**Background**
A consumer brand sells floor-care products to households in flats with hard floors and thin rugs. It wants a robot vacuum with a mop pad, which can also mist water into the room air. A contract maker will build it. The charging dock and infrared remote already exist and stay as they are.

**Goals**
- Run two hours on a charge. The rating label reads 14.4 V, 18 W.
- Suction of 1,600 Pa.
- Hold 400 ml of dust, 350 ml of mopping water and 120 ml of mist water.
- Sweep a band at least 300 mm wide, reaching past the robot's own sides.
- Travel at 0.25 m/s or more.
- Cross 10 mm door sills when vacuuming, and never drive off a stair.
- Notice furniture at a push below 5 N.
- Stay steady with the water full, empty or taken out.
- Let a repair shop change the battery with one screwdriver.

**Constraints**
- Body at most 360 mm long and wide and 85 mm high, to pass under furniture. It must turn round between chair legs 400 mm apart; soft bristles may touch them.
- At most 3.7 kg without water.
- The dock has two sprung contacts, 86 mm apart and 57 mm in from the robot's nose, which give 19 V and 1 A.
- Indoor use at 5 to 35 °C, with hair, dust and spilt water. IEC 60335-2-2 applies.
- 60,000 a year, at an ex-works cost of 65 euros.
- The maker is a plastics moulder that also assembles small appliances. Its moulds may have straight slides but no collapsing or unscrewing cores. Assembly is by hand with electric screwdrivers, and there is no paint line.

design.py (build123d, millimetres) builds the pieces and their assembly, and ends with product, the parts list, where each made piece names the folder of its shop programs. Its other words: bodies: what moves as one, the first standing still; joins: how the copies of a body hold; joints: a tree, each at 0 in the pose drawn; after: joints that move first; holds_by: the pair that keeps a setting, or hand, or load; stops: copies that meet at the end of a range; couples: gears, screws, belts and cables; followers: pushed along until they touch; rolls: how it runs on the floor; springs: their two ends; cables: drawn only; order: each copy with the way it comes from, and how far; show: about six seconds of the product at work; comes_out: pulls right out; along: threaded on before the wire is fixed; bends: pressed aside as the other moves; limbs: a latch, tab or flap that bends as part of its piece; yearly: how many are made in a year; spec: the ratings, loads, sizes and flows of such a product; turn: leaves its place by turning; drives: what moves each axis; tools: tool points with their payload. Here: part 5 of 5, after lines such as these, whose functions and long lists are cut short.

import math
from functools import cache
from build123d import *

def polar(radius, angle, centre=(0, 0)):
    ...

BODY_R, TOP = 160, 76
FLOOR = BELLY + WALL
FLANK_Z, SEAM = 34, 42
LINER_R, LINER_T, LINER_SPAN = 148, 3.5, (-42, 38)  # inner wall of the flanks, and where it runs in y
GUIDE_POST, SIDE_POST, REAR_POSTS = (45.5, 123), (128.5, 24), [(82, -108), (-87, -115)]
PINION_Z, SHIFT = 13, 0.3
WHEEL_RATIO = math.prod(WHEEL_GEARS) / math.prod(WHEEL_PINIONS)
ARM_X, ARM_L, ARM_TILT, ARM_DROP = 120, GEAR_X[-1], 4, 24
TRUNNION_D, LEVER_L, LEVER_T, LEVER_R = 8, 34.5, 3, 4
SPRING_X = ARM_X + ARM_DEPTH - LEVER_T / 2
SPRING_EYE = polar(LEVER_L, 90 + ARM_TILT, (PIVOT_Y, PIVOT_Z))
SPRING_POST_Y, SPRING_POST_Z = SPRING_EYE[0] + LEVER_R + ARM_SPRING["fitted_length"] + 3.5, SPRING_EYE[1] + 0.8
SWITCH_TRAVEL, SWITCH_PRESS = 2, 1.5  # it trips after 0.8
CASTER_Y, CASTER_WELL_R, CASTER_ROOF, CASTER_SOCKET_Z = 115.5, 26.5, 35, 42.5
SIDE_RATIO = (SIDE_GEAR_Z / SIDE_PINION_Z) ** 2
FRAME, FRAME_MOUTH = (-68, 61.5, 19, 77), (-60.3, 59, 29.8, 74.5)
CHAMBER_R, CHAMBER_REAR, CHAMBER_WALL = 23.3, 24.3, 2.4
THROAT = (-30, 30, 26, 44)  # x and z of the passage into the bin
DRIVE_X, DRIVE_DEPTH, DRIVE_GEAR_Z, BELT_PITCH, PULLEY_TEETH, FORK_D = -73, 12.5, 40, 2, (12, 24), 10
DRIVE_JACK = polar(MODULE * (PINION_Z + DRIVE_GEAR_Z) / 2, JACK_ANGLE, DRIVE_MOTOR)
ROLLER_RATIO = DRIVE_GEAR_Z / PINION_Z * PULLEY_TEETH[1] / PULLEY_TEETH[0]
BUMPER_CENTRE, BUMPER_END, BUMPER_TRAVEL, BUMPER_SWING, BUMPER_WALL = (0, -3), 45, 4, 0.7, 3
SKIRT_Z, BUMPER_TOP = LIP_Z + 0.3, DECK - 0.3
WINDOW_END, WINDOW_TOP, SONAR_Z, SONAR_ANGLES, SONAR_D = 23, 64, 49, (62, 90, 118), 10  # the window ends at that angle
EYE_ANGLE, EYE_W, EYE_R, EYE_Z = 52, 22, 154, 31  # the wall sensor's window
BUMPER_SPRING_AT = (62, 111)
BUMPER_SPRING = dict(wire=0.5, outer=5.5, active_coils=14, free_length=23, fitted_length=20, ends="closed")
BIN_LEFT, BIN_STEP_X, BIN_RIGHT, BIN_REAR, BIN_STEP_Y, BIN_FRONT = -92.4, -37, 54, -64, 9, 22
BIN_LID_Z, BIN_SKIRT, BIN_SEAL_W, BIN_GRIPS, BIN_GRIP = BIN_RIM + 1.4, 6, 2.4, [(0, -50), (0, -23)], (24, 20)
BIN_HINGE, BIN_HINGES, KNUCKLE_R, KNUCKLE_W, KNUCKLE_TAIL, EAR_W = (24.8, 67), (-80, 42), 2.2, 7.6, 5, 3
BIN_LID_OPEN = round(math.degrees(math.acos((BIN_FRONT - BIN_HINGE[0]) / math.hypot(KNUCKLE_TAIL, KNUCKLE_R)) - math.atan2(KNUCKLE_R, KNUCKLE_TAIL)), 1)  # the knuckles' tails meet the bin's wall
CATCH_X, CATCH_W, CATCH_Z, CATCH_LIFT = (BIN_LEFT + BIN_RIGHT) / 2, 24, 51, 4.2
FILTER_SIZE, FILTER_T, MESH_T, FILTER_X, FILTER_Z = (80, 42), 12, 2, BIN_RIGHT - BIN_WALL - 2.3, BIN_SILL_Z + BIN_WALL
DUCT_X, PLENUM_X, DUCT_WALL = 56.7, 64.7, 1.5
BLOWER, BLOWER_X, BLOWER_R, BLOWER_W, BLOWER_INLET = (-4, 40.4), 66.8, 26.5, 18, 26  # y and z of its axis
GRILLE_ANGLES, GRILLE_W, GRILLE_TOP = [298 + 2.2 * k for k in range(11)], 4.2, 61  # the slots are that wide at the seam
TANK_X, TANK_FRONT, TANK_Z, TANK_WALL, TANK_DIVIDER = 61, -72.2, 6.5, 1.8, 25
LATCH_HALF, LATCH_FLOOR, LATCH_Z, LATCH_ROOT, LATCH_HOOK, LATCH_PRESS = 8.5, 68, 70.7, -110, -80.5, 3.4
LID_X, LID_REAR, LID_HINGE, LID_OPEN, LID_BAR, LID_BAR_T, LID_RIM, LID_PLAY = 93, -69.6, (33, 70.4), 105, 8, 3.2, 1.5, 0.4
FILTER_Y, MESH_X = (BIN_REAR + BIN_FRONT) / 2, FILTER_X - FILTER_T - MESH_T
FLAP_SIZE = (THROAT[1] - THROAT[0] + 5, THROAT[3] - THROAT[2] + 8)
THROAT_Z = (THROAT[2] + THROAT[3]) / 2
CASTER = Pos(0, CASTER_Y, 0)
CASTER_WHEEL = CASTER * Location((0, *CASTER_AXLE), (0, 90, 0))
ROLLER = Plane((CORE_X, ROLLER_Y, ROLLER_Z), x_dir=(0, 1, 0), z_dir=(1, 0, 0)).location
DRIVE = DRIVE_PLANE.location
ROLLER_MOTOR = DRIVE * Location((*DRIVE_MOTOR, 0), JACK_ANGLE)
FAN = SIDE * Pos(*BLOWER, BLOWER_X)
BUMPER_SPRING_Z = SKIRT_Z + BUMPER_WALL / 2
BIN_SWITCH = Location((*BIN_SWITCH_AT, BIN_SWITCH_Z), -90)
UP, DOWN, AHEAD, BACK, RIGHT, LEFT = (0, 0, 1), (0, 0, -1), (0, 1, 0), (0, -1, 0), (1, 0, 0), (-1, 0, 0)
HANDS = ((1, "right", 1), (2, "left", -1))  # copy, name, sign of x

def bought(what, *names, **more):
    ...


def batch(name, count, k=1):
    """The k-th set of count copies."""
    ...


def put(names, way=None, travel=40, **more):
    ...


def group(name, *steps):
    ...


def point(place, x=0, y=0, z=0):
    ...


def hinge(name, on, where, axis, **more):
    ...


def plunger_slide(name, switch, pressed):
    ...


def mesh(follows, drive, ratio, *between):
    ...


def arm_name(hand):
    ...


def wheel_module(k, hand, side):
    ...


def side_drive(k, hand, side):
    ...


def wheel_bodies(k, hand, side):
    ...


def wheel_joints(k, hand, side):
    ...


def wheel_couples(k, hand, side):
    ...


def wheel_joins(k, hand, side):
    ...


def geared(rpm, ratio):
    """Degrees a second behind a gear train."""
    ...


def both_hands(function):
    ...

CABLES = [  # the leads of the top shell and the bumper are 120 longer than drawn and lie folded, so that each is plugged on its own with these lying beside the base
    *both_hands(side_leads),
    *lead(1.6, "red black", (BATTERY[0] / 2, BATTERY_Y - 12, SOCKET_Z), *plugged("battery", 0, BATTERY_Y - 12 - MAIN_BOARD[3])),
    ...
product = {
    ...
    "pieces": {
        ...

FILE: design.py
        **bought("TAPPING 2.2x12", "Drop switch screw", "Bin switch screw"),
        **bought("TAPPING 2.2x8", "Arm screw", "Brush screw", "Drive cover screw", "Barrier screw", "Duct screw", "Hinge screw", "Socket screw"),
        **bought("TAPPING 2.2x6.5", "Main board screw", "Key board screw", "Sensor screw", "Spring screw", "Mist cap screw"),
        **bought("ISO7045 M2.5x5", "Wheel motor screw", "Roller motor screw"),  # the motors' screws go in with thread lock
        **bought("ISO7045 M2x4", "Side motor screw"),
        **bought("knurled pin 2x12, hardened and ground", "Wheel gear pin", "Side gear pin", finish="steel", material="bearing steel 100Cr6"),
        **bought("knurled pin 2x14, hardened and ground", "Jack pin", "Bin pin", finish="steel", material="bearing steel 100Cr6"),
        **bought("knurled pin 3x24, hardened and ground", "Caster pin", finish="steel", material="stainless steel 420"),
        **bought("grooved pin 2x14", "Roller pin", finish="steel", material="stainless steel 304"),
        **bought("square washer 5.6x5.6x0.5 for a 2.2 screw", "Brush washer", finish="steel", material="stainless steel 304"),
        **bought("ISO7089 M3", "Spring washer"),
        **bought("ISO7089 M4", "Caster washer"),
        **bought("DIN6799 2.3", "Axle clip"),
        **bought("grip ring for a 4 caster stem", "Caster ring", finish="steel", material="spring steel", flexible=True),
    },
    "bodies": {
        "frame": ["Base-1"],
        **wheel_bodies(*HANDS[0]), **wheel_bodies(*HANDS[1]),
        "caster": ["Caster body-1", "Caster stem-1", "Caster washer-1", "Caster ring-1", "Caster pin-1"],
        "caster wheel": ["Caster hub-1", "Caster tyre-1"],
        "roller": ["Roller core-1", "Roller drive cap-1", "Roller end cap-1", "Roller pulley-1", *batch("Bristle row", 2), *batch("Roller pin", 2), *batch("Bearing inner ring", 2)],
        "jack": ["Jack gear-1"],
        "roller rotor": ["Roller rotor-1", "Roller pinion-1"],
        "fan": ["Impeller-1"],
        "bin switch": ["Bin plunger-1"],
        "bumper": ["Bumper-1", "Bumper skirt-1", "Bumper window-1", "Bumper strip-1", "Wall window-1", "Wall sensor-1", *batch("Bumper screw", 4), *batch("Ultrasonic sensor", 3)],
        "lid": ["Lid-1", "Lid tape-1", "Lid glass-1", "Lid magnet-1"],
        "bin": ["Bin-1", "Bin flap-1", *batch("Bin pin", 2)],
        "filter": ["HEPA filter-1", "Mesh screen-1", "Filter gasket-1"],
        "bin lid": ["Bin lid-1", "Bin gasket-1"],
        "tank": ["Tank bottom-1", "Tank top-1", "Tank latch-1", "Wick-1", "Atomiser-1", "Mist cap-1", "Pad block-1", "Mop carrier-1", "Mop pad-1", "Pad binding-1", "Right strap-1", "Left strap-1",
                 "Mist driver-1", "Air valve-1", *batch("Filler plug", 2), *batch("Drip valve", 2), *batch("Mist cap screw", 2), *batch("Tank magnet", 2), *batch("Carrier magnet", 2), *batch("Hook tape", 3)],
    },
    "joins": [
        *both_hands(wheel_joins),
        *[join for k in (1, 2, 3) for join in ((f"Cliff window-{k}", "Base-1", "glue"), (f"Cliff sensor-{k}", f"Cliff window-{k}", "glue"),
                                               (f"Ultrasonic sensor-{k}", "Bumper window-1", "glue"), (f"Touch spring-{k}", "Key board-1", "solder"), (f"Hook tape-{k}", "Mop carrier-1", "glue"))],
        ("Faceplate tape-1", "Top shell-1", "glue"), ("Faceplate-1", "Faceplate tape-1", "glue"), ("Lid tape-1", "Lid-1", "glue"), ("Lid glass-1", "Lid tape-1", "glue"),
        ("Pogo block-1", "Top shell-1", "glue"), ("Lid magnet-1", "Lid-1", "glue"), ("Deck magnet-1", "Top shell-1", "glue"),
        ("Hatch-1", "Base-1", "snap"), ("Rocker switch-1", "Base-1", "snap"), ("Socket plug-1", "Base-1", "press"), ("Service plug-1", "Base-1", "press"),
        ("Caster stem-1", "Caster body-1", "press"), ("Caster ring-1", "Caster stem-1", "snap"), ("Caster pin-1", "Caster body-1", "press"), ("Caster tyre-1", "Caster hub-1", "overmould"),
        ("Roller frame-1", "Base-1", "snap"), ("Scraper-1", "Roller frame-1", "glue"),
        ("Roller drive cap-1", "Roller core-1", "press"), ("Roller end cap-1", "Roller core-1", "press"),
        ("Bearing inner ring-1", "Roller drive cap-1", "press"), ("Bearing inner ring-2", "Roller end cap-1", "press"),
        ("Roller pinion-1", "Roller rotor-1", "press"), ("Jack pin-1", "Roller gear case-1", "press"), ("Pulley bush-1", "Roller gear case-1", "press"), ("Pulley tip bush-1", "Roller gear cover-1", "press"),
        ("Bumper strip-1", "Bumper skirt-1", "glue"), ("Bumper window-1", "Bumper skirt-1", "glue"), ("Wall window-1", "Bumper skirt-1", "glue"), ("Wall sensor-1", "Wall window-1", "glue"),
        ("Bin gasket-1", "Bin lid-1", "glue"), ("Bin flap-1", "Bin-1", "glue"), ("Filter gasket-1", "HEPA filter-1", "glue"),
        ("Inlet gasket-1", "Roller housing-1", "glue"), ("Outlet gasket-1", "Duct-1", "glue"), ("Blower gasket-1", "Duct-1", "glue"), ("Exhaust duct-1", "Blower-1", "glue"),
        ("Tank top-1", "Tank bottom-1", "weld"), ("Tank latch-1", "Tank top-1", "weld"), ("Pad block-1", "Tank top-1", "glue"), ("Mist driver-1", "Tank top-1", "glue"), ("Air valve-1", "Tank top-1", "glue"),
        ("Pad binding-1", "Mop pad-1", "sew"),
        ("Right strap-1", "Mop carrier-1", "tie"), ("Left strap-1", "Mop carrier-1", "tie"),
    ],
    "joints": [
        *both_hands(wheel_joints),
        hinge("caster", "frame", point(CASTER, z=CASTER_ROOF), UP),
        hinge("caster wheel", "caster", point(CASTER_WHEEL), LEFT),
        hinge("roller", "frame", point(ROLLER), LEFT),
        hinge("jack", "frame", point(DRIVE, *DRIVE_JACK, 6), LEFT),
        hinge("roller rotor", "frame", point(ROLLER_MOTOR), LEFT),
        plunger_slide("bin switch", BIN_SWITCH, SWITCH_PRESS),
        hinge("fan", "frame", point(FAN, z=BLOWER_W), RIGHT),
        hinge("lid", "frame", (0, *LID_HINGE), LEFT, range=(0, LID_OPEN), holds_by="hand"),  # its magnets hold it shut and its weight open
        {"name": "bumper", "type": "turn-slide", "on": "frame", "moves": "bumper", "at": (0, GUIDE_POST[1], SKIRT_Z), "axis": BACK, "about": UP,  # a knock on one side swings it in its two slots
         "range": {"slide": (0, BUMPER_TRAVEL), "turn": (-BUMPER_SWING, BUMPER_SWING)}, "after": {"bumper.slide": BUMPER_TRAVEL / 2}},
        {"name": "bin", "type": "slide", "on": "frame", "moves": "bin", "at": (0, -25, SEAM), "axis": UP, "range": (0, 62), "comes_out": True, "after": {"lid": LID_OPEN}, "holds_by": "hand"},  # its weight and its gaskets hold it
        hinge("bin lid", "bin", (CATCH_X, *BIN_HINGE), LEFT, range=(0, BIN_LID_OPEN), after={"lid": LID_OPEN, "bin": 62, "bin catch": CATCH_LIFT}, holds_by=["Bin lid-1", "Bin-1"]),
        {"name": "filter", "type": "slide", "on": "bin", "moves": "filter", "at": (FILTER_X, FILTER_Y, SEAM), "axis": UP, "range": (0, FILTER_SIZE[1] + 3), "comes_out": True,
         "after": {"lid": LID_OPEN, "bin": 62, "bin catch": CATCH_LIFT, "bin lid": BIN_LID_OPEN}, "holds_by": ["Filter gasket-1", "Bin-1"]},
        {"name": "tank", "type": "slide", "on": "frame", "moves": "tank", "at": (0, -110, SEAM), "axis": BACK, "range": (0, 90), "comes_out": True, "after": {"tank latch": LATCH_PRESS},
         "holds_by": ["Tank latch-1", "Top shell-1"]},
    ],
    "limbs": [
        {"name": "tank latch", "of": "Tank latch-1", "box": ((-LATCH_HALF - 1, LATCH_ROOT + 1, LATCH_FLOOR), (LATCH_HALF + 1, TANK_FRONT, TOP + 1)), "at": (0, LATCH_ROOT + 1, TOP - 4.3), "axis": LEFT, "range": (0, LATCH_PRESS)},
        {"name": "bin catch", "of": "Bin lid-1", "box": ((CATCH_X - CATCH_W, BIN_REAR - 6, SEAM), (CATCH_X + CATCH_W, BIN_REAR, BIN_LID_Z - 0.5)), "at": (CATCH_X, BIN_REAR - 0.8, BIN_LID_Z - 0.5), "axis": LEFT, "range": (0, CATCH_LIFT)},
        {"name": "flap", "of": "Bin flap-1", "box": ((-40, -20, -1), (40, FLAP_SIZE[1] / 2 - 5, 2)), "at": (0, FLAP_SIZE[1] / 2 - 5, 0.25), "axis": RIGHT, "range": (0, 60)},
    ],
    "stops": [
        *[stop for k, hand, side in HANDS for stop in ({"joint": f"{hand} arm", "at": 0, "between": [arm_name(hand), f"{hand.capitalize()} wheel housing-1"]},
                                                       {"joint": f"{hand} arm", "at": -ARM_DROP, "between": [arm_name(hand), "Base-1"]})],
        *[{"joint": "bumper.slide", "at": end, "between": ["Bumper skirt-1", "Base-1"]} for end in (0, BUMPER_TRAVEL)],
        {"joint": "lid", "at": 0, "between": ["Lid-1", "Top shell-1"]}, {"joint": "lid", "at": LID_OPEN, "between": ["Lid-1", "Top shell-1"]},
        {"joint": "bin lid", "at": BIN_LID_OPEN, "between": ["Bin lid-1", "Bin-1"]},
        {"joint": "filter", "at": 0, "between": ["HEPA filter-1", "Bin-1"]}, {"joint": "bin", "at": 0, "between": ["Bin-1", "Base-1"]}, {"joint": "tank", "at": 0, "between": ["Tank bottom-1", "Base-1"]},
    ],
    "couples": [
        *both_hands(wheel_couples),
        {"follows": "jack", "drive": "roller", "between": ["Jack gear-1", "Roller pulley-1"], "belt": "Belt-1"},
        mesh("roller rotor", "jack", -DRIVE_GEAR_Z / PINION_Z, "Roller pinion-1", "Jack gear-1"),
    ],
    "followers": [
        *[{"joint": f"{hand} drop switch", "between": [f"Drop plunger-{k}", arm_name(hand)], "toward": 1} for k, hand, side in HANDS],
        {"joint": "bin switch", "between": ["Bin plunger-1", "Bin-1"], "toward": 1},
    ],
    "bends": [[tuft, other] for tuft in batch("Tuft", 6) for other in (*batch("Bristle row", 2), "Scraper-1")],
    "springs": [
        *[{"copy": f"Arm spring-{k}", "from": [f"{hand} arm", (side * SPRING_X, SPRING_EYE[0] + LEVER_R, SPRING_EYE[1])], "to": ["frame", (side * SPRING_X, SPRING_POST_Y - 3.5, SPRING_EYE[1])]} for k, hand, side in HANDS],
        *[{"copy": f"Bumper spring-{k}", "from": ["frame", (side * BUMPER_SPRING_AT[0], BUMPER_SPRING_AT[1], BUMPER_SPRING_Z)],
           "to": ["bumper", (side * BUMPER_SPRING_AT[0], BUMPER_SPRING_AT[1] + BUMPER_SPRING["fitted_length"], BUMPER_SPRING_Z)]} for k, hand, side in HANDS],
    ],
    "rolls": {"along": AHEAD, "wheels": [["right wheel", "Tyre-1"], ["left wheel", "Tyre-2"], ["caster wheel", "Caster tyre-1"]]},
    "drives": [
        *[{"joint": f"{hand} wheel", "by": [f"Wheel motor-{k}", f"Wheel rotor-{k}"], "rated": 0.13, "peak": 0.4, "speed": geared(5200, WHEEL_RATIO)} for k, hand, side in HANDS],
        *[{"joint": f"{hand} brush", "by": [f"Side motor-{k}", f"Side rotor-{k}"], "rated": 0.035, "peak": 0.12, "speed": geared(5000, SIDE_RATIO)} for k, hand, side in HANDS],
        {"joint": "roller", "by": ["Roller motor-1", "Roller rotor-1"], "rated": 0.035, "peak": 0.15, "speed": geared(7400, ROLLER_RATIO)},
        {"joint": "fan", "by": ["Blower-1", "Impeller-1"], "rated": 0.005, "peak": 0.012, "speed": 115000},
    ],
    "tools": [{"on": "Tank bottom-1", "at": (0, -112, SEAM), "payload_kg": 0.55}],  # the full tank's 0.58 N m about the axle are less than the nose's 0.82: the robot stays on its caster, with or without the pad
    # Rails: battery 14.4 V, 3 A fuse, then the rocker, which stops all drives (1.3 A running); 5 V 1 A by a step-down converter; 3.3 V 0.3 A by a linear regulator;
    #        19 V 1 A from the dock's "plates" or the "charging" socket, 1.5 A fuse; the controller senses it and runs on it. The 12 V motors are pulsed.
    # Charger: CN3795, 0.9 A and 16.7 V by its own loops, into the battery ahead of the rocker; the controller can only stop it, by the pack's thermistor.
    # Wheel motors, limited to 0.45 A: one DRV8870 bridge each (3.6 A), brown leads to "right wheel" and "left wheel", which also carry the Hall encoders.
    # Side motors, 0.3 A stalled, and roller motor, 2.7 A stalled: each has an AO3400A (5 A), a diode, a shunt and a resettable fuse (0.1 and 0.75 A); "right brush", "left brush", "roller".
    # Blower, 0.85 A: its own driver; supply, speed command and tachometer by the yellow lead to "blower".
    # Tank: only 5 V reach its contacts, through a resettable fuse of 0.75 A, by the white lead to "tank"; one AO3400A each switches the air valve and the atomiser's driver.
    # Obstacle boards (orange, yellow), cliff sensors (white), wall sensor (violet), light barriers (grey), ultrasonic sensors (blue), drop and bin switches (green):
    #        3.3 V, a controller input and a socket each. Keys, lamps and remote receiver: white lead to "keys". There are no brakes: the bridges short the wheel motors.
    "cables": CABLES,
    "order": [
        put("Base-1"),
        put([*batch("Charging plate", 2), "Rocker switch-1"], DOWN),
        put([*batch("Cliff window", 3), "Charging socket-1", "Service socket-1", "Bin switch-1", "Bin plunger-1", *batch("Light barrier", 2)], UP),
        put([*batch("Cliff sensor", 3), "Bin switch screw-1", *batch("Barrier screw", 2), "Socket bar-1"], UP), put(batch("Socket screw", 2), UP),
        group("caster wheel", put("Caster hub-1"), put("Caster tyre-1", in_place="poured")),  # injected round its hub
        group("caster", put("Caster body-1"), put("Caster stem-1", DOWN), put("@caster wheel", DOWN), put("Caster pin-1", LEFT), put("Caster washer-1", UP), put("Caster ring-1", UP, 10)),
        put("@caster", DOWN, 50),
        *both_hands(wheel_module),
        put(batch("Housing screw", 4), DOWN),
        put([*batch("Drop switch", 2), *batch("Drop plunger", 2)], UP), put(batch("Drop switch screw", 2), UP),
        put(batch("Arm spring", 2), UP), put(batch("Spring washer", 2), UP), put(batch("Spring screw", 2), UP),
        group("drive cover", put("Roller gear cover-1"), put("Pulley tip bush-1", RIGHT)),
        group("roller drive", put("Roller gear case-1"), put(["Jack pin-1", "Pulley bush-1"], LEFT), put(["Roller motor-1", "Roller rotor-1"], RIGHT), put(batch("Roller motor screw", 2), LEFT),
              put("Roller pinion-1", LEFT), put(["Jack gear-1", "Roller pulley-1"], LEFT), put("Belt-1", in_place="wound"),  # slipped on with its pulleys
              put("@drive cover", LEFT), put(batch("Drive cover screw", 3), LEFT)),
        put("@roller drive", UP, 70), put(batch("Drive foot screw", 2), UP),
        group("roller housing", put("Roller housing-1"), put("Inlet gasket-1", BACK)),
        put("@roller housing", UP, 70), put(batch("Chamber screw", 3), UP),
        *both_hands(side_drive),
        group("blower", put("Duct-1"), put("Outlet gasket-1", LEFT), put("Blower gasket-1", RIGHT), put(["Blower-1", "Impeller-1"], RIGHT), put(batch("Duct screw", 2), LEFT), put("Exhaust duct-1", BACK)),
        put(batch("Blower mount", 2), UP), put("@blower", UP, 70), put(batch("Blower screw", 2), UP, 60),
        put("Main board-1", UP, 60), put(batch("Main board screw", 4), UP),
        group("bumper window", put("Bumper window-1"), *[put(f"Ultrasonic sensor-{k + 1}", (*polar(-1, angle), 0), 12) for k, angle in enumerate(SONAR_ANGLES)]),
        group("wall sensor", put("Wall window-1"), put("Wall sensor-1", (*polar(-1, EYE_ANGLE), 0), 12)),
        group("bumper", put("Bumper skirt-1"), put("@wall sensor", (*polar(1, EYE_ANGLE), 0), 12), put("Bumper strip-1", DOWN), put(batch("Bumper spring", 2), BACK, 15), put("@bumper window", UP), put("Bumper-1", UP), put(batch("Bumper screw", 4), DOWN)),
        put("@bumper", UP, 60),
        group("key board", put("Key board-1"), put(batch("Touch spring", 3), UP)),
        group("battery", put("Battery tray-1"), put("Battery-1", UP), put(batch("Battery pad", 2), UP)),
        group("top", put("Top shell-1"), put("@key board", DOWN), put([*batch("Sensor board", 5), "Pogo block-1"], DOWN),
              put([*batch("Sensor screw", 5), *batch("Key board screw", 2)], DOWN), put("Nose weight-1", DOWN), put(batch("Weight screw", 2), DOWN), put("@battery", DOWN), put(batch("Tray screw", 2), DOWN), put(["Faceplate tape-1", "Deck magnet-1"], UP), put("Faceplate-1", UP)),
        put("@top", UP, 60), put(batch("Shell screw", 6), DOWN),
        group("roller", put("Roller core-1"), put("Bristle row-1", AHEAD), put("Bristle row-2", BACK), put("Roller drive cap-1", LEFT), put("Roller end cap-1", RIGHT), put(batch("Roller pin", 2), UP),
              put(["Bearing inner ring-1", "Bearing outer ring-1"], LEFT), put(["Bearing inner ring-2", "Bearing outer ring-2"], RIGHT)),
        put("@roller", DOWN, 50),
        group("roller frame", put("Roller frame-1"), put("Scraper-1", DOWN)),
        put("@roller frame", path=[(0, -2.8, -1.1), (0, 0, -25)], turn={"at": (0, FRAME[3], FLOOR), "axis": RIGHT, "angle": 22}),
        put(["Socket plug-1", "Service plug-1", "Hatch-1"], DOWN),
        group("bin lid", put("Bin lid-1"), put("Bin gasket-1", DOWN)),
        group("filter", put(["HEPA filter-1", "Mesh screen-1"]), put("Filter gasket-1", RIGHT)),
        group("bin", put("Bin-1"), put("Bin flap-1", BACK, 20), put("@filter", UP, 50), put("@bin lid", UP), put("Bin pin-1", LEFT), put("Bin pin-2", RIGHT)),
        group("lid", put("Lid-1"), put("Lid tape-1", UP), put("Lid glass-1", UP), put("Lid magnet-1", DOWN)),

        put("@bin", UP, 70), put("@lid", UP), put(batch("Hinge cap", 2), UP), put(batch("Hinge screw", 2), UP),
        group("mop", put("Mop carrier-1"), put(batch("Carrier magnet", 2), UP), put(batch("Hook tape", 3), DOWN),
              put("Mop pad-1", DOWN), put("Pad binding-1", DOWN), put(["Right strap-1", "Left strap-1"], in_place="tied")),  # pad, binding and straps are sewn first and pulled on as one
        group("tank", put("Tank bottom-1"), put("Tank top-1", UP), put([*batch("Drip valve", 2), *batch("Tank magnet", 2)], DOWN),
              put(["Wick-1", "Pad block-1", "Mist driver-1", "Air valve-1", "Tank latch-1", *batch("Filler plug", 2)], UP, 75), put("Atomiser-1", UP), put("Mist cap-1", UP), put(batch("Mist cap screw", 2), UP),
              put("@mop", DOWN)),
        put("@tank", BACK, 110),
    ],
    "show": [
        {"move": {"roll": 260, "caster": 180, "right brush": 720, "left brush": 720, "roller": 2160, "fan": 3600}, "seconds": 2.2, "steady": True},
        {"move": {"bumper.slide": BUMPER_TRAVEL}, "seconds": 0.25},
        {"move": {"roll": 120, "caster": 360, "bumper.slide": 0, "right brush": 1080, "left brush": 1080, "roller": 3240, "fan": 5400}, "seconds": 1.1},
        {"move": {"lid": LID_OPEN, "tank latch": LATCH_PRESS}, "seconds": 0.6},
        {"move": {"bin": 60, "tank": 60}, "seconds": 0.6},
        {"move": {"bin": 0, "tank": 0}, "seconds": 0.6},
        {"move": {"lid": 0, "tank latch": 0}, "seconds": 0.5},
        {"move": {"right arm": -ARM_DROP, "left arm": -ARM_DROP}, "seconds": 0.4},
        {"move": {"right arm": 0, "left arm": 0}, "seconds": 0.4},
    ],
    "spec": {"size": [2 * BODY_R, None, TOP], "grams": 3460, "volts": 14.4, "watts": 18, "run_hours": 2,
             # the air needs the area of an 18 bore before and behind the filter; the blower's inlet is 26 across, and the grille's slots have 600 mm2 together
             "flows": [{"of": "air", "bar": 0.016, "in": (0, CHAMBER_REAR + 6, THROAT_Z), "out": (MESH_X - 12, FILTER_Y, SEAM), "open": {"flap": 60}, "bore": THROAT[3] - THROAT[2]},
                       {"of": "air", "bar": 0.016, "in": (DUCT_X, FILTER_Y, SEAM), "out": (*polar(LINER_R, GRILLE_ANGLES[5]), SEAM + 10), "bore": THROAT[3] - THROAT[2]}]},
}
